**Kick-off: wall-mounted painting robot arm**

Builders of spray booths want one six-axis robot arm that they can hang in their own booths, ready to paint: arm, mounting bracket, spray gun and paint controls in one delivery. They have no time to develop the gear themselves, and their customers service the arm in place. We plan 300 a year, at a works cost of no more than EUR 30,000 each.

**Work**
- The middle of the wrist can sweep along a half circle of at least 1,600 mm radius below the mounting, parallel to the wall.
- It carries 10 kg at the tool face. The three main axes run at 120°/s, each wrist axis at 360°/s.
- The tool face can be tipped at least 110° away from the line of the arm, to any side.
- It returns to a taught point within 1 mm.
- It sprays two colours and flushes either with solvent.

**Fit**
- The booth's cross beam offers a seat 800 mm wide and 500 mm deep, with six M20 bolts. They stand in two rows 500 mm apart, at 0, 150 and 320 mm outward from the pair nearest the wall.
- Everything that hangs on the beam weighs 600 kg at most.
- The tool face follows ISO 9409-1-50-4-M6.
- Supplies: three-phase 200 V, 24 V DC, air at 5 bar. The control cabinet stands outside the booth.

**Conditions**
- Solvent vapour, zone 1 (IEC 60079), and overspray on every surface.
- With the power off, the arm stays where it is.
- If the control fails, a main axis at full speed and full load stops at the end of its travel without damage (ISO 10218-1).
- Every gear is greased from outside, with the covers closed.

Processes and suppliers are open.

# The design

## What hangs on the first axis

The half circle lies parallel to the wall, so I look first at an axis that points out of the wall. One axis then draws the whole half circle. The price is gravity: with the arm stretched sideways, the first drive holds everything.

My mass estimate gives 1,470 N m there with full payload. That is the governing load, and every kilogram far out on the arm adds to it.

| Choice | Taken | Rejected, and why |
|---|---|---|
| First axis | Horizontal, out of the wall | Vertical: no gravity load on the drive, but a sideways pass below the mounting then needs several axes at once |
| Wrist motors | At the elbow, with shafts through the forearm | At the wrist: three drives of 2.67 kg, 0.715 m further out, add 8 × 9.81 × 0.715 = 56 N m; the swivel has 30 N m to spare |
| Tipping the tool face | Two joints tilted 35°, geared to mirror each other | One such joint tips 2 × 35 = 70° at most; two independent ones need a seventh motor |
| Forearm | 175 mm beside the elbow axis | In line with it: the two links meet early in the fold |

## Links that reach and fold

The shoulder lies 265 mm from the swivel axis and 420 mm out from the mounting face. The lower arm is 760 mm long, the forearm 715 mm to the wrist. Wrist centre and elbow are √(175² + 785²) = 804 mm apart, so the reach is 265 + 760 + 804 = 1,829 mm.

Lower arm and forearm are 82 and 68 mm deep from their centre lines, 150 mm together. The 175 mm offset lets one fold beside the other, to 163°.

## Torque, axis by axis

| Axis | Needed, estimated | Motor × ratio × 0.8 | Reducer |
|---|---|---|---|
| Swivel | 1,470 N m | 12.7 × 150 × 0.8 = 1,524 N m | 1,960 N m |
| Shoulder | 1,150 N m at most (123 kg on a lever 265 mm shorter) | 1,524 N m | 1,600 N m |
| Elbow | 340 N m (79 kg at 0.44 m) | 4 × 120 × 0.8 = 384 N m | 420 N m |
| Roll | 30 N m (98 N at 304 mm, with the payload's centre 135 mm before the tool face) | 1.27 × 50 × 0.8 = 51 N m | 44 N m gearbox, before a 2.5:1 pair |
| Bend | 30 N m (98 N × 2 sin 35° × 270 mm) | 51 N m | As roll |

Swivel and shoulder use the same type of 2 kW motor, and the wrist axes the same type of 400 W motor. Three motor types for six axes help the cost aim. Twist is limited to 15 N m rated, so the payload's centre may stand 150 mm off its axis.

Cycloidal reducers with their own main bearings carry the three large joints. At swivel and elbow the cables must pass through the middle, so the reducers are hollow and the motors stand beside the axis on spur pairs. Those pairs run ahead of the reducers, which makes their backlash small at the wrist: 0.15 / 63 / 50 × 1,829 = 0.09 mm at the swivel.

The shoulder motor sits in line with a solid reducer. There the cables enter the arm from the other side, through a sleeve with a 150 mm bore.

## A wrist with only round seams

Overspray would creep into an open fork. Tilted joints leave plain round seams, each with a lip seal on a hardened sleeve. With ±140° of turn they tip the flange by 2 × arccos(cos 140° × sin² 35° + cos² 35°) = 130°.

Three nested shafts, 50, 32 and 16 mm across, bring roll, bend and twist forward. The thinnest section is the 9.7 mm spline relief of the twist shaft. At the 30 N m peak it sees 16 × 30,000 / (π × 9.7³) = 167 MPa, so it is 42CrMo4.

Bevel gears fill the wrist, so the gun's hoses pass it outside in a slack loop. A hollow wrist would hide them, but needs larger ring gears and bearings. The loop costs some freedom: the controller keeps the sum of roll and twist within 260°.

## Motors in solvent vapour

All six motors sit in closed chambers joined through the hollow links. Purge air enters at the dead ends, behind the shoulder motor and at the wrist motors, and flows back to the base. A relief valve opens at 0.05 bar if the outlet is blocked. Covers lie in liquid gasket.

The motor wires and encoder cables run inside, tied on both sides of each joint that they pass. Spray air, paint and valve lines run outside in clamps. The paint regulators, flush valves and valve box ride on the forearm, which keeps the paint hoses to the gun short.

## Iron near the wall, aluminium further out

At 300 a year, sand-casting patterns pay and die-casting tools do not. Milling these hollow housings from solid would waste most of the block. The cost aim therefore settles on sand castings, machined only where something fits.

| Pieces | Material | Process and what it asks |
|---|---|---|
| Base; turret | Cast iron; ductile iron | Sand cast, milled; weight here acts on a short lever or none |
| Arm, housings, cast covers, wrist shells | A356 | Sand cast with draft, fitting faces machined |
| Upright, foot, two gussets | S235 plate | Plasma cut, welded; upright faced afterwards |
| Spur and bevel gears | 16MnCr5 | Turned, hobbed or milled, case-hardened, ground |
| Twist shaft, bend tube | 42CrMo4 | Turned, splines hobbed |
| Other tubes, hub, nuts, retainers | C45 | Turned; roll tube's splines hobbed, hub's broached |
| Seal sleeves | 100Cr6 | Turned, hardened, plunge-ground |
| Motor flange and plates, wrist adapter | 6061-T6 | Turned or milled |
| Valve box, frame, lid | 304 | Laser cut; box folded and welded |
| Sheet covers, carrier plate | 5052-H32 | Laser cut; arm cover bent |

Motors, reducers, bearings, seals, buffers, valves, regulators and gun are bought.

## Stopping a runaway axis

Each main axis ends on polyurethane buffers that act on castings or a steel block, never on a cover. The swivel's are 63 × 80 mm and take an estimated 600 J at 37 kN. The controller stops 2° before them. Each motor has a spring brake for power loss.

## Building it and getting back in

1. Bolt the swivel reducer into the turret and the turret to the base.
2. Slide in the lower arm, then fit the shoulder reducer and motor.
3. Add the elbow housing, then the forearm with its shafts.
4. Lower in the wrist gearboxes one by one, each on its own plate, then fit their motors.
5. Plug on the wrist, built on the bench, and fix it with six screws.
6. Pull in the cables, close the covers, hang the robot on two dowels of the bracket and bolt it.
7. Add the paint gear, then plug in the cabinet's cables from behind and fit the back plate.

A wrist or a single wrist drive comes out alone. Grease goes in and out from outside, except at the three planetary gearboxes. Before release these need a grease inlet and outlet that can be reached with the covers closed; whether this size can be had so, and at what price, is still open. The model still shows the three gearboxes without either.

## Check against the brief

| Target | Verdict |
|---|---|
| 1,600 mm half circle | Met: 1,829 mm, ±90° |
| 10 kg | To be tested: swivel at an estimated 1,470 of 1,500 N m rated |
| 120°/s main axes | To be tested: swivel and shoulder need 3,000 rpm, their motors' limit and twice their rated speed; the elbow needs 2,400 rpm. Lifting the stretched arm so fast takes 1,470 × 2.09 / 0.8 = 3,840 W from the swivel's 2 kW motor, and 1,150 × 2.09 / 0.8 = 3,000 W from the shoulder's: their overload curve and duty must be worked out first, or larger motors fitted |
| 360°/s wrist axes | To be tested: 3,000 rpm each; roll and bend together the same way would ask 6,000 rpm of the bend motor, and roll and twist the same of the twist motor, so their top speed must be confirmed |
| Tip 110° | Met: 130° |
| Return within 1 mm | To be tested; lost motion in the reducers and the wrist's bevels decides it |
| Two colours, flushed | Met: two regulators, each with a flush valve |
| Beam seat and bolts | Met: foot 700 × 415 mm on 800 × 500 mm, six 22 mm holes in rows 500 mm apart, at 0, 150 and 320 mm |
| 600 kg | Met on estimated weights: 524 kg |
| Tool face | Met: 63 mm flange, 31.5 mm bore, four M6 and a 6 mm pin hole on a 50 mm circle |
| Supplies, cabinet outside | Met: 200 V motors, 24 V brakes and valves, air regulators for 7 bar; cables lead out to the cabinet |
| Zone 1 | To be tested with the purge system, and the seals under overspray; the encoders' backup cell stays live without purge air, so its circuit must be proven intrinsically safe |
| Holds with power off; end stops | To be tested, after two sums: the brakes' torque, not yet specified, against 1,470 / 150 = 9.8 N m at the swivel, and the castings' strength under the buffers' force |
| Grease from outside | Missed at the wrist drives' three planetary gearboxes, which have no port; met at all other gears |
| EUR 30,000 | Not costed; quotes must settle it before release. Sand castings, three motor types and outside hoses serve it |

Two margins are thin. The swivel has 2 % in hand on estimated masses: the parts must be weighed, and a larger motor fitted if they are heavier. The idler bearings in the slim wrist carry an estimated 3.1 kN at peak torque, against 3.8 kN static rating; their life must be calculated, and larger ones found room for if it is short.

design.py (build123d, millimetres) builds the pieces and their assembly, and ends with product, the parts list, where each made piece names the folder of its shop programs. Its other words: bodies: what moves as one, the first standing still; joins: how the copies of a body hold; joints: a tree, each at 0 in the pose drawn; after: joints that move first; stops: copies that meet at the end of a range; loops: pins that close a linkage; couples: gears, screws, belts and cables; order: each copy with the way it comes from, and how far; show: about six seconds of the product at work; stands: false if it is held, hung or bolted down; mounted: what a wall, door or bench holds; along: threaded on before the wire is fixed; yearly: how many are made in a year; spec: the ratings, loads, sizes and flows of such a product; drives: what moves each axis; tools: tool points with their payload; harnesses: wires and cables with their ends, holds and runs, cut to length; tolerances: datums, sizes and fits that matter, by piece. Part 1 of 5:

FILE: design.py
"""Wall-mounted six-axis painting robot with a three-roll wrist, on its bracket, with valve box and spray gun."""
import math
from collections import defaultdict
from contextlib import contextmanager
from dataclasses import dataclass, replace
from functools import cache

from build123d import *


# ======================================================================== kinds of size
def polar(radius, angle, centre=(0, 0)):
    return centre[0] + radius * math.cos(math.radians(angle)), centre[1] + radius * math.sin(math.radians(angle))


def ring(diameter, count, start=0.0, centre=(0, 0)):
    return [polar(diameter / 2, start + 360 * k / count, centre) for k in range(count)]


def both_sides(*points):
    """Points of the right half, then their mirror images in reverse: an outline or a pattern, symmetric in x."""
    return [*points, *((-p[0], *p[1:]) for p in reversed(points) if p[0])]


def oblong(x0, x1, y0, y1, radius=0):
    return [(x1, y0, radius), (x1, y1, radius), (x0, y1, radius), (x0, y0, radius)]


def centred(size, centre=(0, 0), radius=0):
    return oblong(centre[0] - size[0] / 2, centre[0] + size[0] / 2, centre[1] - size[1] / 2, centre[1] + size[1] / 2, radius)


@dataclass
class Level:
    """A level z of a plane, and the way (+1 or -1 along its normal) that the face looks."""
    plane: Plane
    z: float
    way: int = 1

    def at(self, x=0.0, y=0.0, out=0.0):
        return self.plane.location * Pos(x, y, self.z + self.way * out) * Rot(0, 90 - 90 * self.way, 0)

    def lower(self, depth):
        return Level(self.plane, self.z - self.way * depth, self.way)


@dataclass
class Screws:
    """A set of screws. seat: what the heads bear on; grip: from there to the thread; sink: depth of the counterbore."""
    size: int
    length: int
    grip: float
    seat: Level
    points: list
    sink: float = 0
    kind: str = "Cap screw"
    run_out: float = 0  # tapped so much deeper, where holes break through
    way: float = 0  # drilled so deep, where the hole is a way for grease
    spot: float = 0  # spot-faced so wide, where only a thicker cutter is long enough

    @property
    def pitch(self):
        return 1.5 if self.kind == "Plug" else PITCH[self.size]

    @property
    def core(self):
        return self.size - (self.pitch if self.kind != "Dowel" else 0.1 if self.size <= 13 else 0.25)

    @property
    def thread_depth(self):
        return self.length - self.grip + self.run_out + (0.5 if self.kind == "Dowel" else 2 * self.pitch)

    @property
    def drill_depth(self):
        return self.way or self.thread_depth + (0.6 if self.kind == "Dowel" else 2 * self.pitch)


def grease_port(kind, way, level, point):
    """A nipple, or the set screw that lets the old grease out."""
    return Screws(6, 6, 0, level, [point], kind=kind, way=way)


def radial_port(kind, way, axis, angle, radius, z):
    """The same in a round face: at an angle about the z axis of a place, and a level along it."""
    return grease_port(kind, way, Level(Plane(axis * Rot(0, 0, angle) * Plane.YZ.location), radius), (0, z))


@dataclass
class Bore:
    """A stepped bore below a face: (diameter, depth) from the mouth inward, each step with a lead-in."""
    mouth: Level
    steps: list
    centre: tuple = (0, 0)
    lead: float = 0.8


@dataclass
class Round:
    """A turned piece. outside, inside: z, diameter, z, diameter ... z; grooves: (z, width, diameter); edge: chamfer; lead: a longer one at the far end;
    tips: a longer one at both ends of the largest diameter, where teeth slide into mesh."""
    outside: tuple
    inside: tuple = ()
    edge: float = 0.5
    grooves: tuple = ()
    teeth: "Bevel" = None
    lead: float = 0
    tips: float = 0

    def section(self):
        """Corners (radius, z) of the half section; a bevel gear's blank has its tip cone at the low end."""
        def corners(row):
            return [(row[k] / 2, row[k + side]) for k in range(1, len(row), 2) for side in (-1, 1)]

        points = corners(self.outside) + corners(self.inside or (self.outside[0], 0, self.outside[-1]))[::-1]
        section = []
        for k, (r, z) in enumerate(points):
            back, on = (Vector(*points[(k + side) % len(points)]) - Vector(r, z) for side in (-1, 1))
            if self.teeth and k in (0, len(points) - 1):
                section.append((r, self.teeth.tip_level(r)))
            elif r > 0 and on.cross(back).Z > 0:
                edge = self.tips if self.tips and 2 * r == max(self.outside[1::2]) else self.edge
                size = self.lead if self.lead and k == len(self.outside) - 2 else min(edge, 0.4 * back.length, 0.4 * on.length)
                section += [(r + way.X * size / way.length, z + way.Y * size / way.length) for way in (back, on)]
            else:
                section.append((r, z))
        return section


@dataclass
class Bevel:
    """Straight stub bevel teeth: the apex is the origin, the gear lies toward +z. cone: pitch angle."""
    count: int
    cone: float

    @property
    def distance(self):
        return BEVEL_MODULE * self.count / 2 / math.sin(math.radians(self.cone))

    @property
    def tip(self):
        return 2 * self.point(0, BEVEL_ADDENDUM).Y

    @property
    def gaps(self):
        """Angles of the tooth gaps from +y. A quarter pitch off, so that two like gears mesh face to face."""
        return [360 * (k + 0.25) / self.count for k in range(self.count)]

    def point(self, across, height):
        return Vector(across, height, self.distance).rotate(Axis.X, -self.cone)

    def tip_level(self, radius):
        tip = self.point(0, BEVEL_ADDENDUM)
        return radius * tip.Z / tip.Y

    def flank(self, height, side):
        """A point of the spherical involute, at a height above the pitch line, in the plane across that line."""
        cone = math.radians(self.cone)
        base = math.asin(math.sin(cone) * math.cos(PRESSURE))

        def unwound(angle):
            return math.acos(math.cos(angle) / math.cos(base)) / math.sin(base) - math.acos(math.tan(base) / math.tan(angle))

        angle = cone + math.atan(height / self.distance)
        half = (math.pi + BEVEL_BACKLASH / BEVEL_MODULE) / 2 / self.count + unwound(max(angle, base)) - unwound(cone)
        ray = Vector(side * math.sin(half), math.cos(half), 1 / math.tan(angle))
        return ray * (self.distance**2 / ray.dot(self.point(0, 0)))


def involute(angle):
    return math.tan(angle) - angle


@dataclass
class Spline:
    """An involute spline, centred on its flanks."""
    module: float
    count: int

    def diameter(self, modules):
        """So many modules above the pitch circle."""
        return self.module * (self.count + 2 * modules)


@dataclass
class Motor:
    """A servo motor: flange face on z = 0, shaft toward -z. ends: where flange, stator, brake and encoder end."""
    name: str
    square: int
    diagonal: int
    pilot: tuple
    bolts: tuple
    shaft: tuple
    ends: tuple
    grams: tuple


@dataclass
class Reducer:
    """A cycloidal reducer along z. race: diameter, then the levels of its two angular contact rows.
    ways: the three openings along its cranks, by which grease passes the discs to the output face: circle, first angle, diameter."""
    name: str
    case: Round
    carrier: Round
    input: Round
    race: tuple
    grams: tuple
    ways: tuple = ()


# ======================================================================== sizes
XY, YZ, ZX = Plane.XY, Plane.YZ, Plane.ZX
DRAFT, SHEET = 1, 1.5
SPOT_DEPTH = 2  # of the spot faces in the covers' cast skin
SLOPE = math.tan(math.radians(DRAFT + 0.1))

# Standard parts
PITCH = {3: 0.5, 4: 0.7, 5: 0.8, 6: 1.0, 8: 1.25, 10: 1.5, 12: 1.75, 16: 2.0, 20: 2.5}
CLEARANCE = {3: 3.4, 4: 4.5, 5: 5.5, 6: 6.6, 8: 9, 10: 11, 12: 13.5, 16: 18}
HEAD = {3: 5.5, 4: 7, 5: 8.5, 6: 10, 8: 13, 10: 16, 12: 18, 16: 24}  # ISO 4762
SOCKET = {3: 2.5, 4: 3, 5: 4, 6: 5, 8: 6, 10: 8, 12: 10, 16: 14}
KEYS = {14: (5, 5, 3), 16: (5, 5, 3), 22: (6, 6, 3.5)}  # shaft: DIN 6885 key's width, height, depth
CIRCLIPS = {12: (11.5, 1.0, 1.1), 17: (16.2, 1.0, 1.1), 25: (23.9, 1.2, 1.5), 40: (37.5, 1.75, 1.85), 45: (42.5, 1.75, 1.85)}  # shaft: DIN 471 groove, thickness, groove width
SPLINES = {shaft: Spline(0.5, 2 * shaft - 2) for shaft in (12, 25, 45)}
SPLINE_PLAY, PLUG_PLAY = 0.01, 0.03  # in the wheels, where retaining compound fills it, and at the wrist, where it is greased
SPLINE_PRESSURE = math.radians(25)
DOWEL_FLOAT = 1  # a dowel that only clocks a piece lies in a slot so much longer than wide
LOCK_PIN = (5, 10)  # ISO 8752; two of them stand out of each mirror gear as its keys
SHIM, SHIMS = 0.5, {12: 17, 17: 21, 30: 42, 40: 46, 48: 58, 80: 89}  # as drawn, and chosen in steps of 0.02; bore: outside
# Polyurethane buffers on a steel disc, by their stud: diameter, height, Shore A. At 120 degrees a second, with full payload and no help from the brakes, each
# is squeezed by two fifths at most: the swivel's takes 600 J in 32 mm at 37 kN, the shoulder's 265 J in 18 mm at 30 kN, the elbow's 80 J in 6 mm at 26 kN
BUFFERS = {12: (63, 80, 90), 10: (50, 50, 95), 8: (40, 15, 95)}
POST_THREADS = {3: 7, 6: 10}  # depth of the tapped end of a standoff
CLOSE, SLIP, WIDE_SLIP, TIGHT = 0.02, 0.04, 0.08, 0.04  # off a ground journal that floats, off a pilot, off a wide one, on a pressed shank that is also pinned

# Skeleton. Base and turret: z out of the wall, y up. Lower arm: z from shoulder to elbow. Forearm: z to the wrist, y to the front.
SWIVEL_HEIGHT = 1190
SHOULDER_AT = (-265, 420)
ARM_LENGTH = 760
FOREARM_OFFSET = 175
FOREARM_LENGTH = 715  # to where the first oblique axis leaves it
WRIST_LEG, WRIST_TILT = 85, 35
SHOULDER_POSE, ELBOW_POSE = -11, 126.5
SWIVEL_RANGE, SHOULDER_RANGE, ELBOW_RANGE = (-92, 92), (-52, 102), (-7, 165)  # from buffer to buffer; the controller stops 2 degrees short of them
ROLL_RANGE, BEND_RANGE, TWIST_RANGE = (-260, 260), (-140, 140), (-260, 260)
EAR_AT, ELBOW_AT = (0, ARM_LENGTH), (-FOREARM_OFFSET, 0)
SHOULDER_AXIS, EAR_AXIS, ELBOW_AXIS = (YZ.location * Pos(at) for at in (SHOULDER_AT, EAR_AT, ELBOW_AT))

# Gears
# Their bores and journals are ground. Backlash is that of a mesh, half from each gear. The motor gears of swivel and elbow run ahead of
# their reducers, and so may have enough for 0.2 of error in their centres. Each bevel mesh is set by a shim of its own.
PRESSURE = math.radians(20)
MODULE, MOTOR_BACKLASH, WRIST_BACKLASH = 1.5, 0.15, 0.08
SWIVEL_TEETH, ELBOW_TEETH, WRIST_TEETH = (28, 84), (22, 66), (20, 50)
SWIVEL_RATIO, SHOULDER_RATIO, ELBOW_RATIO, WRIST_RATIO = 50, 150, 40, 20
SWIVEL_CENTRES, ELBOW_CENTRES, WRIST_CENTRES = (MODULE * sum(pair) / 2 for pair in (SWIVEL_TEETH, ELBOW_TEETH, WRIST_TEETH))
BEVEL_MODULE, BEVEL_ADDENDUM, BEVEL_DEDENDUM, BEVEL_BACKLASH = 2.5, 2.0, 2.5, 0.1
BEND_TEETH, TWIST_TEETH = Bevel(21, 90 - WRIST_TILT / 2), Bevel(14, 90 - WRIST_TILT / 2)
MIRROR_TEETH, IDLER_TEETH = Bevel(28, 90 - WRIST_TILT), Bevel(14, 90 - WRIST_TILT)

# Motors and reducers
FITTED = "robot type, with shaft seal, 24 V spring brake and 17-bit absolute encoder"
MAIN_MOTOR = Motor(f"AC servo motor 2 kW 200 V 16 A 12.7 N m, 1500 rpm rated and 3000 at most, 130 flange, {FITTED}", 130, 162, (110, 5), (145, 8), (22, 37), (12, 112, 148, 175), (5600, 2400, 1500, 300))
ELBOW_MOTOR = Motor(f"AC servo motor 1 kW 200 V 4 N m, 80 flange, {FITTED}", 80, 104, (70, 3), (90, 6), (16, 35), (8, 98, 128, 150), (2200, 900, 600, 200))
WRIST_MOTOR = Motor(f"AC servo motor 400 W 200 V 1.27 N m, 60 flange, {FITTED}", 60, 80, (50, 3), (70, 4), (14, 30), (6, 70, 100, 120), (850, 350, 350, 120))
GEARBOX = f"planetary gearbox size 60, two stages, {WRIST_RATIO} to 1, 44 N m"
GEARBOX_LENGTH, GEARBOX_SHAFT, GEARBOX_PILOT, GEARBOX_BOLTS = 84, (14, 5, 35), 40, 52  # shaft: diameter, collar, end
SWIVEL_REDUCER = Reducer(f"hollow cycloidal reducer size 200C with main bearings, {SWIVEL_RATIO} to 1, 1960 N m",
                         Round((80, 290, 146, 345, 170, 290 - WIDE_SLIP, 178), (80, 261, 178), 1), Round((70, 260 - WIDE_SLIP, 172), (70, 50, 150, 90, 156, 98, 166, 90, 172), 1),
                         Round((150, 90, 156, 98, 166, 90, 180, 56 - SLIP, 184), (150, 48, 184)), (260, 95, 158), (20000, 28000, 900))
SHOULDER_REDUCER = Reducer(f"cycloidal reducer size 160N with main bearings, {SHOULDER_RATIO} to 1, 1600 N m",
                           Round((56, 202 - WIDE_SLIP, 85, 238, 109, 202 - WIDE_SLIP, 144), (56, 171, 144), 1), Round((40, 170 - SLIP, 142), (40, 0, 100, 45, 142), 1),
                           Round((100, 45, 159), (100, 0, 127, 22, 159)), (170, 68, 130), (8500, 13000, 600), (90, 270, 12))
ELBOW_REDUCER = Reducer(f"hollow cycloidal reducer size 170 with main bearings, {ELBOW_RATIO} to 1, 420 N m",
                        Round((48, 170 - SLIP, 96), (48, 141, 96), 1), Round((50, 140 - SLIP, 108), (50, 84, 56, 90, 64, 84, 70, 50, 108), 1),
                        Round((40, 56 - SLIP, 44, 84, 56, 90, 64, 84, 70), (40, 48, 70)), (140, 59, 86), (2500, 4800, 700), (84, 15, 8))

# Bracket
UPRIGHT, UPRIGHT_THICK = oblong(-310, 310, -390, 320), 24  # faced from 25 after welding
UPRIGHT_WINDOW = 2.5  # play round the base's back plate, which comes off through the upright
UPRIGHT_EYES = Screws(12, 20, 0, Level(ZX, UPRIGHT[1][1]), [(-UPRIGHT_THICK / 2, x) for x in (-240, 240)])  # threads to hoist the bracket by
FOOT, FOOT_THICK = oblong(-350, 350, -290, 125, 10), 20
FOOT_HOLES, FOOT_HOLE = both_sides((250, -240), (250, -90), (250, 80)), 22
GUSSET, GUSSET_THICK, GUSSET_X = [(0, 0), (235, 0), (235, 500), (15, 700), (0, 700)], 20, 280

# Base
BASE_PLATE, BASE_THICK, BASE_HEIGHT = oblong(-260, 260, -260, 260, 22), 32, 130
BASE_BODY = [(225, -225, 222), (225, 55, 70), (130, 294, 14), (17, 311, 500), (-96, 294, 14), (-104, 198, 6), (-212, 198, 10), (-225, 55, 70), (-225, -225, 222)]
BASE_ROOM = [(140, -140, 139), (140, 20, 10), (190, 40, 12), (112, 276, 14), (-80, 276, 14), (-88, 180, 14), (-192, 180, 10), (-200, 40, 12), (-140, 20, 10), (-140, -140, 139)]
BASE_POCKETS = [[(*polar(r, middle + side * half), 12) for r, side, half in ((214, -1, 17), (214, 1, 17), (176, 1, 16.5), (176, -1, 16.5))] for middle in range(192, 349, 39)]
BASE_FLOOR, BASE_CEILING, BASE_WELL = 46, 116, 326
BASE_FRONT, BASE_BACK = Level(XY, BASE_HEIGHT), Level(XY, 0, -1)
BASE_SEAT = Bore(BASE_FRONT, [(300, 54), (260, 60), (62, 69), (56, 90)])
BASE_BOLT_FACE = Bore(Level(XY, BASE_FLOOR, -1), [(250, 2)], lead=0)
BASE_BOLTS = Screws(16, 55, 30, Level(XY, 30), both_sides((200, -232), (235, -150), (235, 150), (200, 232)), 4)
BASE_DOWELS = Screws(16, 40, 20, Level(XY, -20, -1), both_sides((240, -90)), kind="Dowel")  # the robot is hung on these before it is bolted
BACK_RECESS, BACK_LAP, BACK_THICK = 10, 14, 4
BACK_SCREWS = Screws(5, 12, BACK_THICK, Level(XY, BACK_RECESS - BACK_THICK, -1), [*(polar(147, a) for a in (180, 225, 270, 315, 360)), (191, 62), (156, 166), (98, 283), (-66, 283), (-100, 187), (-200, 160), (-206, 55)])
SWIVEL_CARRIER_SCREWS = Screws(12, 40, 22, Level(XY, BASE_FLOOR + 2, -1), ring(220, 12, 15))
ENTRY_AT, ENTRY_LEVEL, ENTRY_THICK = (82, -156), 194, 6  # z and x of the entry plate
ENTRY = Plane(ZX.location * Pos(*ENTRY_AT, ENTRY_LEVEL))
ENTRY_PLATE, ENTRY_WINDOW = oblong(-43, 43, -42, 42, 9), oblong(-35, 35, -32, 32, 20)
ENTRY_SCREWS = Screws(5, 14, ENTRY_THICK, Level(ENTRY, ENTRY_THICK), both_sides((36, -35), (36, 35)))
GLANDS = {"Power": ((-17, -6), 32, 36, 19), "Signal": ((22, 6), 20, 24, 11)}  # place, thread, across flats, cable
GLAND_PITCH, GLAND_HEIGHT = 1.5, 34
PURGE_INLET, PURGE_OUTLET = (-5, 25), (18, -23)
UNION_THREAD, UNION_ENDS, PURGE_FORK = (14, 1.0), (-22, 12), (12, 24)  # fork: between its two mouths, length
EXHAUST_THREAD, EXHAUST_FITTING, EXHAUST_HOSE = (16, 1.5), (21, 26), (12, 7)  # fitting: across, length; hose: outside, and the fitting's throat
HATCH_LEAN = math.degrees(math.atan2(BASE_BODY[1][0] - BASE_BODY[2][0], BASE_BODY[2][1] - BASE_BODY[1][1]))
HATCH = Plane(Pos(*BASE_BODY[1][:2], BASE_THICK) * Rot(0, 0, HATCH_LEAN) * Rot(0, -2 * DRAFT, 0) * YZ.location * Pos(130, 50))  # the way to the backup cell
HATCH_COVER, HATCH_WINDOW, HATCH_DEPTH = oblong(-115, 115, -42, 42, 6), oblong(0, 90, -28, 28, 16), 32
HATCH_SCREWS = Screws(4, 10, SHEET, Level(HATCH, SHEET), [(x, y) for x in (-107, -8, 107) for y in (-34, 34)], kind="Button screw")
RELIEF_AT, RELIEF_THREAD, RELIEF_BODY, RELIEF_NUT = (20, 0), (20, 1.5), (24, 20), (24, 6)  # the purge air's relief valve on the hatch, under the conduits. Body and nut: across, height
BOARD, BOARD_THICK, BOARD_AT, BOARD_STANDOFF = (134, 70), 1.6, (15, 218), 20
BOARD_HOLES = both_sides((60, -30), (60, 30))
ENCODER_SOCKETS, SIGNAL_SOCKET, CELL_SOCKET = [(21.5 * (k - 2.5), 4) for k in range(6)], (0, 24), (-40, -18)
CELL, CELL_HOLDER, CELL_FLOOR, CELL_AXIS = (14.5, 50.5), (57, 17, 14), 2, 11.2  # size AA
CELL_SEAT = Plane(Pos(116, 205, BASE_CEILING) * Rot(0, 0, 90 + HATCH_LEAN) * Rot(180, 0, 0))
CELL_SCREWS = Screws(3, 6, CELL_FLOOR, Level(CELL_SEAT, CELL_FLOOR), both_sides((33, 0)), kind="Button screw")
BOARD_POSTS = Screws(3, 6, 0, Level(XY, BASE_CEILING + 1, -1), [(BOARD_AT[0] + x, BOARD_AT[1] + y) for x, y in BOARD_HOLES], 2, "Standoff")
BASE_POSTS = Screws(6, 8, 0, Level(XY, BASE_FLOOR + 2, -1), [(17, 85)], kind="Short tie post")
PLUG_SEAT = Plane(Pos(-112, 0, BASE_FLOOR) * Rot(180, 0, 0))  # the bracket for the plug pairs between power cable and arm harness; no two are alike
PLUG_BRACKET, PLUG_LEVEL = (20, 34, (-156, -44)), 21  # foot, height, span
BASE_PLUGS = {"arm motors": ("Mega-Fit 2x6", -70, (36, 12)), "wrist motors": ("Micro-Fit 2x6", -105, (20, 8)), "brakes": ("Mini-Fit 2x6", -135, (28, 11))}  # plug, place, window
PLUG_BRACKET_SCREWS = Screws(5, 10, SHEET, Level(PLUG_SEAT, SHEET), [(-12, y) for y in (-54, -90)], kind="Button screw")
LOCK_WASHER = (6.4, 11, 0.7)  # DIN 6797 A: bore, outside, thickness
EARTH_STACK = LOCK_WASHER[2] + 0.8  # lock washer and ring lug

# Turret
TURRET_BACK, TURRET_FRONT = Level(XY, 134, -1), Level(XY, 405)
TURRET_CONE = [(134, 0, 195), (372, 0, 180), (405, 15, 160)]  # z, y of the centre, radius
TURRET_ROOM = [(214, 0, 178), (368, 0, 167), (387, 8, 157)]
TURRET_MOUTH = both_sides((64, -82, 12), (92, -36, 20), (92, 152, 50))
TURRET_PEDESTAL = [(-190, 138, 10), (-58, 138, 10), (-58, 400, 14), (-265, 400, 10), (-352, 315, 10)]
CHEEK_PEDESTAL = [(-150, 138, 10), (-20, 138, 10), (-20, 360, 10), (-265, 360, 10), (-290, 295, 10)]
ARM_GAP, ARM_GAP_X = [(-112, 208, 20), (-112, 620, 0), (-470, 620, 0), (-470, 208, 0)], (-90, 62)
PEDESTAL_POCKET, PEDESTAL_POCKET_END = [(-116, 212, 16), (-234, 212, 10), (-298, 282, 10), (-116, 292, 16)], 156
DRUM_RADIUS, DRUM_FACE, DRUM_END, DRUM_CROWN = 142, Level(YZ, 186), 367, (30, 104)  # crown: its height and its end radius
BULGE, BULGE_END = oblong(-265, -75, 290, 378, 12), 322
BULGE_WAY = oblong(-170, -93, 308, 360, 14)
CHEEK_RADIUS, CHEEK_FACE, CHEEK_END = 140, Level(YZ, -120, -1), -160
CHEEK_NECK, CHEEK_NOTCH = oblong(-265, -8, 273, 397, 60), oblong(-300, 2, 263, 460, 66)
CHEEK_PORT, CHEEK_PORT_AT = 74, (-63, 335)
TURRET_SEAT = Bore(TURRET_BACK, [(352, 36), (290, 46), (282, 64), (45, 90)])
SWIVEL_MOTOR_AT = (0, SWIVEL_CENTRES)
SWIVEL_MOTOR_FACE, SWIVEL_MOTOR_PAD = Level(XY, 216), oblong(-72, 72, -45, 150.5, 26)
SWIVEL_MOTOR_SEAT = Bore(TURRET_BACK.lower(TURRET_SEAT.steps[2][1]), [(MAIN_MOTOR.pilot[0], 22)], SWIVEL_MOTOR_AT, 0)  # bored with the reducer's seat
DRUM_SEAT = Bore(DRUM_FACE, [(244, 101), (202, 126)], SHOULDER_AT)
CHEEK_SEAT = Bore(CHEEK_FACE, [(230, 24), (206, 32)], SHOULDER_AT)
SWIVEL_CASE_SCREWS = Screws(12, 45, 24, Level(XY, 146, -1), ring(318, 12))
SWIVEL_MOTOR_SCREWS = Screws(8, 20, 12, Level(XY, 228), ring(MAIN_MOTOR.bolts[0], 4, 45, SWIVEL_MOTOR_AT))
SWIVEL_WHEEL_SCREWS = Screws(5, 16, 8.5, Level(XY, 188.5), ring(72, 6), 5.5)
SWIVEL_WHEEL = Round((180, MODULE * (SWIVEL_TEETH[1] + 2), 194), (180, 56, 194))
SWIVEL_PINION = Round((-37, MODULE * (SWIVEL_TEETH[0] + 2), -21, 37, -7), (-37, 22, -7))
SWIVEL_TUBE = Round((58, 45, 190, 49, 198, 45 - SLIP, 216), (58, 39, 216), 0.8)
SHOULDER_CASE_SCREWS = Screws(10, 100, 81, Level(YZ, 166), ring(220, 12, 15, SHOULDER_AT))
SHOULDER_MOTOR_SCREWS = Screws(8, 25, 12, Level(YZ, 178), ring(MAIN_MOTOR.bolts[0], 4, 45, SHOULDER_AT))
MOTOR_FLANGE = Round((109, 238, 166), (109, 202, 146, 62, 155, 50, 160, MAIN_MOTOR.pilot[0], 166), 1)
EYE_BOLT = Screws(12, 20, 0, Level(XY, 399), [(118, -77)], 8, "Eye bolt")  # it lifts the turret off the base, which then lies on its back
EYE_BOSS = (oblong(102, 170, -110, -61, 12), 366)  # under it
CONE_LEAN = math.degrees(math.atan2(TURRET_CONE[0][2] - TURRET_CONE[1][2], TURRET_CONE[1][0] - TURRET_CONE[0][0]))
CONE_FLANK = Pos(TURRET_CONE[0][2], 0, TURRET_BACK.z) * Rot(0, -CONE_LEAN, 0) * YZ.location
SWIVEL_GREASE = [grease_port(kind, 56, Level(Plane(Rot(0, 0, angle) * CONE_FLANK), 0), (0, 58)) for kind, angle in (("Grease nipple", 73), ("Set screw", 165))]
# The shoulder is greased from under the drum: a long nipple, sealed in the drum's wall, feeds the reducer's input side through the motor flange
NIPPLE_SHANK, NIPPLE_WAY = (8, 30), 8.2
SHOULDER_INLET = radial_port("Long grease nipple", 22, SHOULDER_AXIS, 210, MOTOR_FLANGE.outside[1] / 2, 146)
DRUM_POSTS = Screws(6, 8, 0, Level(YZ, MOTOR_FLANGE.outside[-1]), [polar(90, 120, SHOULDER_AT)], kind="Long tie post")
GAUGE_PLUG = Screws(6, 10, 0, Level(Plane(Rot(0, 0, -4) * CONE_FLANK), 0), [(0, 118)], run_out=4)  # shuts the test port of the purge air
# The robot is hoisted by an M20 eye (1200 kg), pulled along its shank, in this thread above its centre of gravity. A set screw shuts it
LIFTING_PLUG, LIFTING_BOSS = Screws(20, 20, 0, Level(Plane(Rot(0, 0, 90) * CONE_FLANK), -2), [(0, 146)], 4, "Set screw", 10), (54, 30)  # boss: diameter, depth
# Two lugs cast on the turret carry the swivel's buffers. These meet a steel block that is let into the base's front, over a rib.
# The block stands in the open
STOP_HALF, STOP_RADIUS, STOP_Z = 32, 240, 172
STOP_BLOCK, STOP_BLOCK_FOOT, STOP_BLOCK_TOP = centred((2 * STOP_HALF, 70), (0, STOP_RADIUS), 7), BASE_FRONT.lower(5), Level(XY, 202)
STOP_RIB, STOP_RIB_FOOT = oblong(-35, 35, 150, 290), 104
STOP_SCREWS = Screws(16, 80, 60, STOP_BLOCK_TOP.lower(17), [(0, STOP_RADIUS + side * 17) for side in (-1, 1)], 17, run_out=2)
SWIVEL_LUG_SEAT, SWIVEL_LUG = -STOP_HALF - BUFFERS[12][1], [(30, 74, 37), (274, 38, 32)]  # the lug's root and tip: from the axis, depth, half width
SWIVEL_LUG_FRAMES = {side: Rot(0, 0, side * (90 - SWIVEL_RANGE[1])) for side in (-1, 1)}
SWIVEL_BUFFERS = [Screws(12, 16, 0, Level(Plane(frame * ZX.location), SWIVEL_LUG_SEAT), [(STOP_Z, side * STOP_RADIUS)], kind="Buffer") for side, frame in SWIVEL_LUG_FRAMES.items()]
# Both of the shoulder's buffers stand on a bracket cast in the turret's gap, and meet the two ends of a groove in the lower arm's hub
STOP_GROOVE_FLOOR, STOP_GROOVE_X, STOP_GROOVE_WALL = 96, (-20, 44), 12
SHOULDER_LEVERS, FORWARD_LEAN, FORWARD_FACE = (125, 120), 10, 70  # of the rear and the forward buffer; the forward one's lean, and its face from the axis
FORWARD_SEAT = Level(Plane(Pos(0, *SHOULDER_AT) * Rot(FORWARD_LEAN, 0, 0) * ZX.location), FORWARD_FACE + BUFFERS[10][1], -1)
SHOULDER_BUFFERS = [Screws(10, 12, 0, Level(XY, SHOULDER_AT[1] - BUFFERS[10][1]), [(sum(STOP_GROOVE_X) / 2, SHOULDER_AT[0] + SHOULDER_LEVERS[0])], kind="Buffer", run_out=6),
                    Screws(10, 12, 0, FORWARD_SEAT, [(-SHOULDER_LEVERS[1], sum(STOP_GROOVE_X) / 2)], kind="Buffer")]
STOP_BRACKET_X, STOP_BACKING = (-15, 39), oblong(-40, 60, -110, -93, 6)  # backing: the wall is thicker behind it
STOP_BRACKET = [(-110, 276), *((*tuple(FORWARD_SEAT.at(reach - SHOULDER_LEVERS[1]).position)[1:], 4) for reach in (-29, 29)),
                (-165, 358, 3), (-165, SHOULDER_BUFFERS[0].seat.z), (-110, SHOULDER_BUFFERS[0].seat.z)]
TURRET_POSTS = Screws(6, 8, 0, SWIVEL_MOTOR_FACE, [(0, -32)], kind="Long tie post")
CHEEK_POSTS = Screws(6, 8, 0, CHEEK_FACE, [(-124, 362)], kind="Short tie post")

# Covers of the turret
WALL = 7
SWIVEL_COVER_HEIGHT, SWIVEL_COVER_FLANGE, SWIVEL_COVER_CREASE = 45, 9, -40
SWIVEL_COVER_FOOT = both_sides((80, -104, 14), (115, -42, 30), (115, 122, 24), (60, 170, 110))
SWIVEL_COVER_TOP = both_sides((76, -100, 14), (108, -42, 30), (108, 102, 24), (52, 152, 110))
SWIVEL_COVER_ROOM = both_sides((60, -70, 12), (88, -30, 20), (88, 134, 50))
SWIVEL_COVER_SCREWS = Screws(6, 20, SWIVEL_COVER_FLANGE, Level(XY, 414), both_sides((48, -93), (96, -54), (105, 4), (105, 66), (93, 129), (36, 160)), SPOT_DEPTH)
FLUTE_RADIUS, FLUTE_CIRCLE, DRUM_FLANGE = 16, 142, 10
FLUTE_ANGLES = [11, 56, 101, 146, 191, 236, 281]
DRUM_SCREWS = Screws(6, 20, DRUM_FLANGE, Level(YZ, 196), [*(polar(133, a, SHOULDER_AT) for a in FLUTE_ANGLES), (-87, 369), (-87, 299)], SPOT_DEPTH, spot=13.75)
CABLE_COVER_RIM = 18
CABLE_COVER_SCREWS = Screws(6, 40, 30, Level(YZ, -150, -1), [*(polar(131, a, SHOULDER_AT) for a in (15, 70, 125, 180, 235, 285)), (-110, 282), (-17, 335), (-90, 388)], 10)

# Lower arm
HUB_RADIUS, HUB_LEFT, HUB_RIGHT = 142, Level(YZ, -87, -1), 59
ARM_X, ARM_HALF, ARM_CORNER, ARM_Z, ARM_WALL = (-62, 84), 82, 24, (100, 654), 12
STOP_LUG, STOP_LUG_X, STOP_LUG_ANGLES = 161, (-4, 48), (116, 220)
STOP_LUG_END = Plane(Rot(FORWARD_LEAN - SHOULDER_RANGE[1], 0, 0) * ZX.location).offset(FORWARD_FACE)
EAR_RADIUS, EAR_INSIDE, EAR_FACE = 96, 105, Level(YZ, 130)
ARM_END_FALL = (90, 7)  # the beam's ends are drafted, and leave the elbow's buffers their stroke: run, fall
# The elbow's buffers stand on two steps in the beam's end, and meet the elbow housing's pod and lug
ELBOW_STOP_LEAN, ELBOW_STOP_FACE, ELBOW_STOP_LEVER, ELBOW_STOP_HALF = 3, EAR_RADIUS + 1.8, 61, 27
ELBOW_BUFFERS = [Screws(8, 10, 0, Level(Plane(Pos(0, 0, ARM_LENGTH) * Rot(-side * ELBOW_STOP_LEAN, 0, 0)), -ELBOW_STOP_FACE - BUFFERS[8][1]), [(0, side * ELBOW_STOP_LEVER)], kind="Buffer") for side in (-1, 1)]
TAIL = [(0, 584, 0), (49, 587, 16), (49, 700, 0), (-49, 700, 0), (-49, 587, 16)]
CAP_END, CAP_CROWN, CAP_WALL = 157, (21, 68), 5
TAIL_WINDOW = oblong(-18, 18, 601, 644, 14)
SPINE, SPINE_TOP, SPINE_PLAY = oblong(-36, 36, 608, 736, 35.5), 149, 3.5  # under the cap it deepens the ear's neck, which the forearm's weight bends when the robot swivels
EAR_GROOVE, EAR_GROOVE_FLOOR = oblong(-12, 12, 626, 760, 10), Level(YZ, 122)  # the harness's way along the spine
HUB_SEAT = Bore(Level(YZ, ARM_X[1]), [(298, ARM_X[1] - HUB_RIGHT), (206, 30), (170, 44)])
HUB_MOUTH = Bore(HUB_LEFT, [(166, 16)])
HUB_BOLT_FACE = Bore(Level(YZ, 15, -1), [(164, 3)], lead=0)
EAR_RELIEF = Bore(Level(YZ, EAR_INSIDE - 5, -1), [(196, 5)], EAR_AT, 0)
EAR_SEAT = Bore(Level(YZ, EAR_INSIDE, -1), [(140, 3), (62, 11), (52, 26)], EAR_AT)
# The old grease of shoulder and elbow leaves by the reducer's output face, and through a drilling to a plug outside the arm
DRAIN, DRAINS = (8, 13), [seat.mouth.lower(depth).at(*polar(reducer.ways[0] / 2, reducer.ways[1], seat.centre))
                          for seat, depth, reducer in ((HUB_SEAT, HUB_SEAT.steps[-1][1], SHOULDER_REDUCER), (EAR_SEAT, EAR_SEAT.steps[0][1], ELBOW_REDUCER))]
SHOULDER_OUTLET = radial_port("Set screw", 51, YZ.location, SHOULDER_REDUCER.ways[1], STOP_GROOVE_FLOOR, 31)
ELBOW_OUTLET = radial_port("Set screw", 54, EAR_AXIS, ELBOW_REDUCER.ways[1], EAR_RADIUS, 117)
SHOULDER_CARRIER_SCREWS = Screws(12, 40, 22, Level(YZ, 18, -1), ring(140, 14, 0))
SLEEVE = Round((-114, 200, -87, 166 - WIDE_SLIP, -80), (-114, 150, -80), 2)
SLEEVE_SCREWS = Screws(6, 30, 20, Level(YZ, -107, -1), ring(181, 6), 7)
ELBOW_CARRIER_SCREWS = Screws(8, 30, 16, Level(YZ, 124), [polar(58, a, EAR_AT) for a in range(-60, 241, 30)], 25)
CAP_SCREWS = Screws(5, 16, 7, Level(YZ, 137), both_sides((41, 600), (47, 688)), 22)
CAP_SCOOPS, CAP_SCOOP = both_sides((53, 688)), 23  # the upper two lie in scoops of this diameter
HAND_HOLE = Bore(Level(ZX, -ARM_HALF, -1), [(76, ARM_WALL + 2)], (534, 10))
ARM_COVER_Z, ARM_COVER_LEGS, ARM_COVER_SIDE = (482, 582), (-36, 46), ARM_X[1] + 0.2
ARM_COVER_SCREWS = Screws(4, 10, SHEET, Level(ZX, -ARM_HALF - SHEET, -1), [(z, x) for z in (491, 573) for x in (-28, 48)], kind="Button screw")
ARM_SIDE_SCREWS = Screws(4, 10, SHEET, Level(YZ, ARM_COVER_SIDE + SHEET), [(y, 491) for y in (-32, 32)], kind="Button screw")
ARM_SIDE_PAD = both_sides((0, 482.5, 0), (42, 484, 5), (42, 498, 5), (0, 499.5, 0))  # a level seat for these on the drafted side
TIE_BRIDGES, TIE_BRIDGE, TIE_GAP = (170, 480), (44, 14, 10), (24, 8)  # cast on the left wall: length, height, width

# Elbow housing
HOUSING_TOP, HOUSING_BOTTOM, HOUSING_HALF, HOUSING_FRONT, HOUSING_BACK = Level(XY, -20, -1), Level(XY, 190), 100, 92, -72
HOUSING_SIDE = [(120, -20), (120, 190), (-72, 190), (-84, 140), (-112, 66), (-112, -12), (-74, -12), (-72, -20)]
HOUSING_NOSE = [(HOUSING_HALF, 70, 10), (78, HOUSING_FRONT - 78 * SLOPE, 10), (0, HOUSING_FRONT, 0)]
HOUSING_FACET = [(100, -108, 67), (100, -8, 190), (60, -72, 190)]
HOUSING_ROOM = both_sides((0, -64, 0), (91, -62, 14), (91, 66, 8), (74, 82, 8), (0, 83, 0))
HOUSING_MOUTH = both_sides((82, -61, 12), (82, 62, 10), (62, 81, 10))
GEAR_ROOM = both_sides((52, -58, 16), (72, -26, 16), (72, 80, 24))
BOSS_END, POD_FACE, POD_END, POD_RADIUS, POD_WALL = Level(YZ, 103), Level(YZ, -104, -1), 28, 69, 14
ELBOW_MOTOR_ANGLE = 42
ELBOW_MOTOR_AT = polar(ELBOW_CENTRES, ELBOW_MOTOR_ANGLE, ELBOW_AT)
POD_WINDOW, POD_WINDOW_X = oblong(-95, -50, 1, 50, 6), -86
POD_CORNER = ((-76, 13), 28)  # room for the harness to pass the motor
ELBOW_LUG, ELBOW_LUG_HALF = [(0, -92), (24, -ELBOW_STOP_FACE, 20), (86, -ELBOW_STOP_FACE, 5), (92, -45), (0, -45)], 22  # it meets a buffer when the arm is stretched
ELBOW_LUG_PLANE = Plane(YZ.location * Pos(ELBOW_AT) * Rot(0, 0, -ELBOW_RANGE[0] - ELBOW_STOP_LEAN))
BOSS_SEAT = Bore(BOSS_END, [(170, 55), (110, 79), (45, 104)], ELBOW_AT)
# The pinion's pocket is blind: a roof of 8 carries the reducer's seat all round, and the case's screws pass on both sides of it
POD_FLOOR, ELBOW_MOTOR_FACE = Level(YZ, 8, -1), Level(YZ, 4, -1)
ELBOW_MOTOR_SEAT = Bore(ELBOW_MOTOR_FACE.lower(-2), [(108, 2), (ELBOW_MOTOR.pilot[0], 6), (38, 38)], ELBOW_MOTOR_AT, 0)
ELBOW_MOTOR_PAD = 116
ELBOW_CASE_SCREWS = Screws(8, 65, 48, Level(YZ, 96), ring(156, 8, ELBOW_MOTOR_ANGLE + 22.5, ELBOW_AT))
ELBOW_MOTOR_SCREWS = Screws(6, 16, 8, ELBOW_MOTOR_FACE.lower(-8), ring(ELBOW_MOTOR.bolts[0], 4, 45 + ELBOW_MOTOR_ANGLE, ELBOW_MOTOR_AT))
ELBOW_WHEEL_SCREWS = Screws(5, 16, 8.5, Level(YZ, 35.5, -1), ring(72, 6, 0, ELBOW_AT), 10.5)
ELBOW_WHEEL = Round((25, MODULE * (ELBOW_TEETH[1] + 2), 38, 86, 44), (25, 56, 44))
ELBOW_PINION = Round((-35, MODULE * (ELBOW_TEETH[0] + 2), -19, 29, -5), (-35, 16, -5))
ELBOW_TUBE = Round((10, 45 - SLIP, 24, 49, 30, 45, 117), (10, 39, 117), 0.8)
POD_COVER_END = -158
POD_SCREWS = Screws(5, 50, 40, Level(YZ, -144, -1), [*(polar(88.5, a, ELBOW_AT) for a in (110, 165, 225, 285)), *(polar(61.5, a, ELBOW_MOTOR_AT) for a in (15, 80)), polar(20.5, -35, POD_CORNER[0])], 14)
POD_POSTS = Screws(6, 8, 0, Level(YZ, 9, -1), [polar(66, -35, ELBOW_AT)], 2, "Long tie post")
ELBOW_INLET = radial_port("Grease nipple", 45, ELBOW_AXIS, 303, EAR_RADIUS + 1.2, 38)  # behind the top cover
GEAR_ROOM_GREASE = [grease_port(kind, 32, Level(YZ, -HOUSING_HALF, -1), at) for kind, at in (("Grease nipple", (-10, 134)), ("Set screw", (45, 180)))]  # for the wrist's spur gears
EARTHS = {link: Screws(6, 10, EARTH_STACK, level.lower(-EARTH_STACK), [point]) for link, level, point in (
    ("supply", BASE_POSTS.seat, polar(75, 150)), ("base", BASE_POSTS.seat, polar(75, 120)), ("turret", SWIVEL_MOTOR_FACE, (-48, -22)), ("lower arm", SHOULDER_CARRIER_SCREWS.seat, (0, 25)), ("forearm", POD_FLOOR, polar(62, 255, ELBOW_AT)))}
SIDE_COVER = [(55, 60, 6), (55, 184, 6), (-8, 184, 6), (-84, 86, 6), (-84, 66, 6)]
SIDE_HOLE = Bore(Level(YZ, HOUSING_HALF), [(36, 11)], (0, 88))
SIDE_SCREWS = Screws(4, 6, SHEET, Level(YZ, HOUSING_HALF + SHEET), [(47, 80), (45, 171), (-6, 168), (-49, 77)], kind="Button screw")
HOUSING_PLUG = Screws(16, 7, 0, Level(ZX, HOUSING_FRONT - 1.5), [(89, 0)], 2, "Plug", 3)
TOP_COVER_HEIGHT, TOP_COVER_SHOULDER, TOP_COVER_BROW, TOP_COVER_WALL = 142, 94, 58, 6
TOP_COVER_LEAN = (70, 0.2)  # from that height its back leans in, and so clears the lower arm while the elbow's buffer gives: height, slope
TOP_COVER_SEAT = oblong(-160, 160, HOUSING_BACK - 1, 110, 51)
TOP_COVER_PAD = (53, 84, 4)  # half width, height, how far it stands out
RATING_PLATE, RATING_THICK = centred((76, 98), radius=3), 0.8
RATING_SEAT = Plane(Pos(0, HOUSING_FRONT - 1 + TOP_COVER_PAD[2], HOUSING_TOP.z) * Rot(-math.degrees(math.atan2(2, TOP_COVER_PAD[1])), 0, 0) * ZX.location * Pos(-TOP_COVER_PAD[1] / 2, 0))
RATING_SCREWS = Screws(3, 5, RATING_THICK, Level(RATING_SEAT, RATING_THICK), both_sides((33, -44), (33, 44)), kind="Button screw")
TOP_COVER_SCREWS = Screws(6, 20, 8, Level(XY, -28, -1), both_sides((91, -32), (91, 46)), SPOT_DEPTH, spot=11.5)
WRIST_DRIVES = {"Roll": -30, "Bend": 60, "Twist": 150}  # where each motor stands round the forearm's axis
PINIONS_AT = {name: polar(WRIST_CENTRES, angle) for name, angle in WRIST_DRIVES.items()}
# Each wrist drive stands on a plate of its own, with a pilot in the floor over the gear room, and so goes in and comes out alone
MOTOR_PLATE, MOTOR_PLATE_Z = [(29, -32, 27), (29, 42, 6), (16, 42, 6), (16, 29, 6.5), (-41.5, 29, 6), (-41.5, -32, 6)], (100, 110)
PLATE_FRAMES = {name: Pos(PINIONS_AT[name]) * Rot(0, 0, angle - WRIST_DRIVES["Roll"]) for name, angle in WRIST_DRIVES.items()}
LEDGE, LEDGE_FACE, LEDGE_UNDERSIDE = Level(XY, MOTOR_PLATE_Z[1], -1), both_sides((79.5, -59, 26), (79.5, 79, 36)), Level(XY, 120)
PLATE_PILOT, PLATE_BORE = (40, 6), Bore(Level(XY, MOTOR_PLATE_Z[0], -1), [(GEARBOX_PILOT, 4), (34, 17)], lead=0.5)
DRIVE_SEATS = [Bore(LEDGE_UNDERSIDE.lower(-1), [(PLATE_PILOT[0], 14)], at, 0) for at in PINIONS_AT.values()]  # bored with the forearm's dowels
SHAFT_RECESS = Bore(LEDGE_UNDERSIDE.lower(-1), [(15, 4.5)], lead=0)
DRIVE_SCREWS = Screws(5, 20, 10, PLATE_BORE.mouth, [(22.5, 36), (-36, 17), (-36, -26)])
PLATE_SCREWS = replace(DRIVE_SCREWS, points=[tuple((frame * Pos(at)).position)[:2] for frame in PLATE_FRAMES.values() for at in DRIVE_SCREWS.points], run_out=1)
PLATE_POSTS = Screws(6, 8, 0, LEDGE, [(-20, -32)], kind="Long tie post", run_out=3)
GEARBOX_SCREWS = Screws(5, 12, 4.5, Level(XY, 104.5), ring(GEARBOX_BOLTS, 4, 45), 5.5)

# Forearm
FOREARM_TOP, FOREARM_END, FOREARM_FLANGE_END = Level(XY, 190, -1), Level(XY, 650), 206
FOREARM_FLANGE = both_sides((0, -73, 0), (60, -71.5, 14), (100, -8, 14), (100, 70, 14), (78, 90, 14), (0, 92, 0))
FOREARM_ROWS = [(200, 68, 68, 22), (486, 68, 68, 22), (503, 78, 73, 20), (580, 78, 74, 20), (620, 77, 74, 30)]  # z, half width, half depth, corner
FOREARM_ROOM = [(210, 60, 60, 16), (490, 60, 60, 16), (508, 69, 64, 14), (576, 69, 64, 14), (596, 53, 53, 48)]
FOREARM_NECK = 150
FOREARM_PADS = [oblong(-56, -10, 577, 618, 6), oblong(0, 16, 584, 618, 4)]
FOREARM_PAD_FACE = 85
FOREARM_PAD_HOLES = [Screws(6, 7, 0, Level(YZ, side * FOREARM_PAD_FACE, side), [(y, z) for y in (-42, -17) for z in (585, 610)]) for side in (-1, 1)]  # for the user's paint gear
FOREARM_SEATS, FOREARM_SEAT_FACE = [(236, 268), (372, 404), (520, 552)], Level(ZX, 84)  # pads for the carrier plate
FOREARM_SPIGOT = (120, 5)
FOREARM_BORE = Bore(Level(XY, 655), [(104, 47), (52, 62)])  # the web behind it steadies the shafts while the wrist is off
FOREARM_BEARING = Bore(FOREARM_TOP, [(58 + CLOSE, 7), (54, 22)], lead=0.5)
PINION_BEARINGS = [Bore(FOREARM_TOP, [(37 - CLOSE, 7), (34, 12)], at, 0.5) for at in PINIONS_AT.values()]  # N7
FOREARM_SCREWS = Screws(10, 30, 12, Level(XY, 202), both_sides((84, 2), (84, 56)), 6)
FOREARM_DOWELS = Screws(8, 20, 10, Level(XY, 200), both_sides((85, 29)), kind="Dowel")

# Nested shafts and their gears
WHEEL_WIDTH = 18
WRIST_SHAFTS = {"Roll": (45, 171), "Bend": (25, 147), "Twist": (12, 123)}  # the wheel's seat, and where its face lies
SPLINE_LENGTH, SPLINE_RELIEF = 12, 7  # in the wheel: 50 MPa on the flanks at most; then room for the hob to run out
WRIST_WHEELS = {name: Round((0, MODULE * (WRIST_TEETH[1] + 2), WHEEL_WIDTH, seat + 3, WHEEL_WIDTH + 1), (0, SPLINES[seat].diameter(-0.5), WHEEL_WIDTH + 1), tips=1.2) for name, (seat, z) in WRIST_SHAFTS.items()}
# Each pinion is fixed on its gearbox's shaft. Its far end floats in a bearing of the forearm.
WRIST_PINIONS = {name: Round((105, 26, z - 1, MODULE * (WRIST_TEETH[0] + 2), z + WHEEL_WIDTH, 26, 189.5, 25 - SLIP, 199), (105, GEARBOX_SHAFT[0], 137, 19.25, 199), 0.3, lead=2, tips=1.2) for name, (seat, z) in WRIST_SHAFTS.items()}
# The shafts stay in the forearm, each held by its bearing at the wheel. Their splined ends plug into the wrist one after the other, the outermost first.
SHAFT_PLUGS = {"Roll": (614, 632), "Bend": (635, 650), "Twist": (661, 673)}

SHAFT_GROOVES = {name: ((z - CIRCLIPS[seat][2], CIRCLIPS[seat][2], CIRCLIPS[seat][0]), *((start, SPLINE_RELIEF, SPLINES[seat].diameter(-1.3)) for start in (z + SPLINE_LENGTH, SHAFT_PLUGS[name][0] - SPLINE_RELIEF)))
                 for name, (seat, z) in WRIST_SHAFTS.items()}
ROLL_TUBE = Round((166, 45, 197, 50, 604, 45, SHAFT_PLUGS["Roll"][1]), (166, 37 + CLOSE, 173, 34, SHAFT_PLUGS["Roll"][1]), grooves=SHAFT_GROOVES["Roll"], lead=1.5)
BEND_TUBE = Round((142, 25, 173, 28, 175, 32, 623, 28, 625, 25, SHAFT_PLUGS["Bend"][1]), (142, 21 + CLOSE, 147, 18, SHAFT_PLUGS["Bend"][1]), grooves=SHAFT_GROOVES["Bend"], lead=1.5)
TWIST_SHAFT = Round((118, 12, 147, 14, 149, 16, 649, 14, 651, 12, SHAFT_PLUGS["Twist"][1]), grooves=SHAFT_GROOVES["Twist"], lead=1.5)
ROLL_HUB = Round((614, 59, 646, 92, 655, 62 - WIDE_SLIP, 672), (614, SPLINES[45].diameter(-0.5), 633, 48, 643, 52 + CLOSE, 650, 56, 672))  # it holds the bend bevel's two bearings
ROLL_HUB_SCREWS = Screws(5, 20, 9, Level(XY, 646, -1), ring(71, 8, 22.5))

# Wrist. The first leg's z runs from the forearm's axis to the apex, the second leg's from the flange's axis back to the apex.
FIRST_LEG = Rot(-WRIST_TILT, 0, 0)  # from the roll shell's origin
LAST_LEG = Rot(WRIST_TILT, 0, 0) * Rot(0, 180, 0)  # from the end shell's origin
WRIST_SPAN = 2 * WRIST_LEG * math.cos(math.radians(WRIST_TILT))
LEG_1, LEG_2, LEG_3 = Plane(FIRST_LEG), Plane(Pos(0, 0, WRIST_SPAN) * LAST_LEG), Plane(LAST_LEG)
CLAMP_GAP = 0.5  # adapter and bearing cap stand off their castings, so that their screws press the outer rings of the roll and twist bearings
ADAPTER = Round((FOREARM_END.z + CLAMP_GAP, FOREARM_NECK, 672, 134, 685), (FOREARM_END.z + CLAMP_GAP, 120, 671, 104, 675, 110, 685), 1)
ADAPTER_SCREWS = Screws(6, 25, 14, Level(XY, 664), ring(135, 6), 22)
SEAM_1, SEAM_2, SEAM_GAP = 14, 6, 0.5
SHELL_RADII = (57, 56, 48, 39)  # first seam, waist, second seam, end
WAIST_AT, MIDDLE_MOUTHS = (34, 73), (43, 31)
ROLL_NECK = (-60, 80, -28.5)
ROLL_SPIGOT, END_SPIGOT = (SEAM_1, 80, 41, 78, 50), (SEAM_2, 60, 36, 58, 44)
ROLL_SHELL_ROOM, END_SHELL_ROOM, END_SHELL_FACE = 58, 42, Level(XY, 33)
ROLL_PILOT = Bore(Level(XY, ROLL_NECK[0], -1), [(62, 29)], lead=0.5)
FIXED_GEAR_SEAT = Bore(Level(LEG_1, ROLL_SPIGOT[-1]), [(72, 31), (67, 33)], lead=0.5)
END_GEAR_SEAT = Bore(Level(LEG_3, END_SPIGOT[-1]), [(48, 38)], lead=0.5)
SPINDLE_SEAT = Bore(END_SHELL_FACE, [(55, 12), (47, 14)], lead=0.5)
# Both rings of each oblique bearing are clamped: the inner by a nut on the spigot, the outer by a retainer that screws into the middle shell.
# A pin through the way in the roll shell holds the first retainer while the middle shell is screwed onto it, with no gear yet in mesh.
# The second is a union ring, whose collar shows in the seam: a hook spanner turns it, and it draws the hand straight in, with the zero marks facing
COLLAR_END = 10
SPIGOT_THREADS = [(80, 1, 41, 33), (60, 1, 36, 28)]  # size, pitch, from, to
RETAINER_THREADS = [(102, 1.5, SEAM_1 + SEAM_GAP, 23), (84, 1, COLLAR_END + SEAM_GAP, 19)]
MIDDLE_SEATS = [Bore(Level(plane, start, -1), [(size - pitch, depth), *steps], lead=0.5)
                for plane, (size, pitch, start, end), (depth, *steps) in zip((LEG_1, LEG_2), RETAINER_THREADS, ([11, (96, 19.5), (91, 27.5)], [10.5, (76, 18.5), (71, 57)]))]
RETAINERS = [Round((15, 102, 22, 95, 26), (15, 91, 19, 86, 25, 91, 26), 0.3),
             Round((SEAM_2 + SEAM_GAP, 2 * SHELL_RADII[2], COLLAR_END, 84, 18, 75, 21), (SEAM_2 + SEAM_GAP, 71, 10.5, 66, 20, 71, 21), 0.3, ((COLLAR_END, 2, 82.5),))]
RETAINER_CIRCLE, RETAINER_HOLE, RETAINER_WAY = 95.6, (3, 4), (4, 46)  # the holes for that pin, and its way: diameter, depth
COLLAR_NOTCH = (5, 2.5)  # two, for the hook spanner: width, depth
RING_NUTS, NUT_HOLE = [Round((34, 87, 41), (34, 80, 41), 0.3), Round((29, 67, 36), (29, 60, 36), 0.3)], (4, 1.5)  # four holes for a hook spanner
SEAL_SLEEVES = {name: Round((start, land, end), (start, seat + CLOSE, end), 0.3) for name, (seat, land, start, end) in {  # hardened and ground, for the lips to run on
    "Roll": (80, 90, -44 + SHIM, ROLL_NECK[-1]), "Bend": (80, 85, SEAM_1, 26), "Mirror": (60, 65, SEAM_2, 21), "Twist": (30, 40, 31, 44)}.items()}
GEAR_PIN_Z = (45, 40)  # along the two legs. Each mirror gear slips into its spigot with its pins in two open slots, and is bonded there
WRIST_PLUG = Screws(6, 6, 0, Level(ZX, 90), [(60, 0)], kind="Set screw")  # the wrist is greased here
WRIST_VENT = Screws(12, 5, 0, Level(Plane(Pos(0, *WAIST_AT) * Rot(0, 0, -17) * YZ.location), 55), [(0, -11)], 5, "Plug")  # and the old grease comes out here
ROLL_FLUTE = ((-2, -8), (11, 36), 54.5)  # along each side of the roll shell: middle, size, floor
# The bend bevel and the twist quill inside it belong to the wrist. A shim on each side of the front bearing sets each, and a circlip keeps it
QUILL_SEAT = (14, 24)  # from and to of the quill's front bearing, close behind its teeth
BEND_BEVEL = Round((0, BEND_TEETH.tip, 29.5, 46, 31 - SHIM, 40, 80), (0, 39, QUILL_SEAT[0], 35 + CLOSE, QUILL_SEAT[1], 28, 46, 26 + CLOSE, 53, SPLINES[25].diameter(-0.5), 80), grooves=((43 + SHIM, CIRCLIPS[40][2], CIRCLIPS[40][0]),), teeth=BEND_TEETH)
QUILL = Round((0, TWIST_TEETH.tip, QUILL_SEAT[0] - 1.5, 21, QUILL_SEAT[0] - SHIM, 17, 54), (0, 24, 9, 13, 30, SPLINES[12].diameter(-0.5), 54), grooves=((QUILL_SEAT[1] + SHIM, CIRCLIPS[17][2], CIRCLIPS[17][0]),), teeth=TWIST_TEETH)
# Each idler is overhung at both ends, and runs in two angular contact bearings that stand back to back against a shoulder
IDLER_BEARING, IDLER_SPAN = (12, 32, 10), (22, 60)  # bore, outside, width; the pair's two outer faces along a leg
IDLER_SEATS = [(start, IDLER_BEARING[1], start + IDLER_BEARING[2], 24, end - IDLER_BEARING[2], IDLER_BEARING[1], end)  # in the bend gear, and in the end gear
               for start, end in (IDLER_SPAN, (WRIST_LEG - IDLER_SPAN[1], WRIST_LEG - IDLER_SPAN[0]))]
BEND_GEAR = Round((0, BEND_TEETH.tip, 18.5, 55 - CLOSE, 29, 56, 73, 86, 80), (0, 39, *IDLER_SEATS[0], 44, 80), teeth=BEND_TEETH)
BEND_EARS, BEND_FLATS, LUG_Z, LUG_INSIDE = (84, 26), IDLER_SPAN[1], (78, 97), 24
BEND_EAR_BAND = 0.02  # the ears centre and drive the gear, so each flank of ears and slot is held within this
BEND_GEAR_SCREWS = Screws(6, 16, 7, Level(LEG_1, 73, -1), both_sides((34, 0)))
FIXED_GEAR = Round((0, 71, 34, 72 - SLIP, 57), (0, 57, 56, 67, 57), teeth=MIRROR_TEETH)
END_GEAR = Round((0, 70, WRIST_LEG - END_SPIGOT[-1] - SHIM, 48 - SLIP, 78), (0, 57, *IDLER_SEATS[1], 40, 78), teeth=MIRROR_TEETH)
IDLER = Round((0, IDLER_TEETH.tip, 23, 16, 25 - SHIM, 12, 75), (0, 23, 14, 0, 75), teeth=IDLER_TEETH)
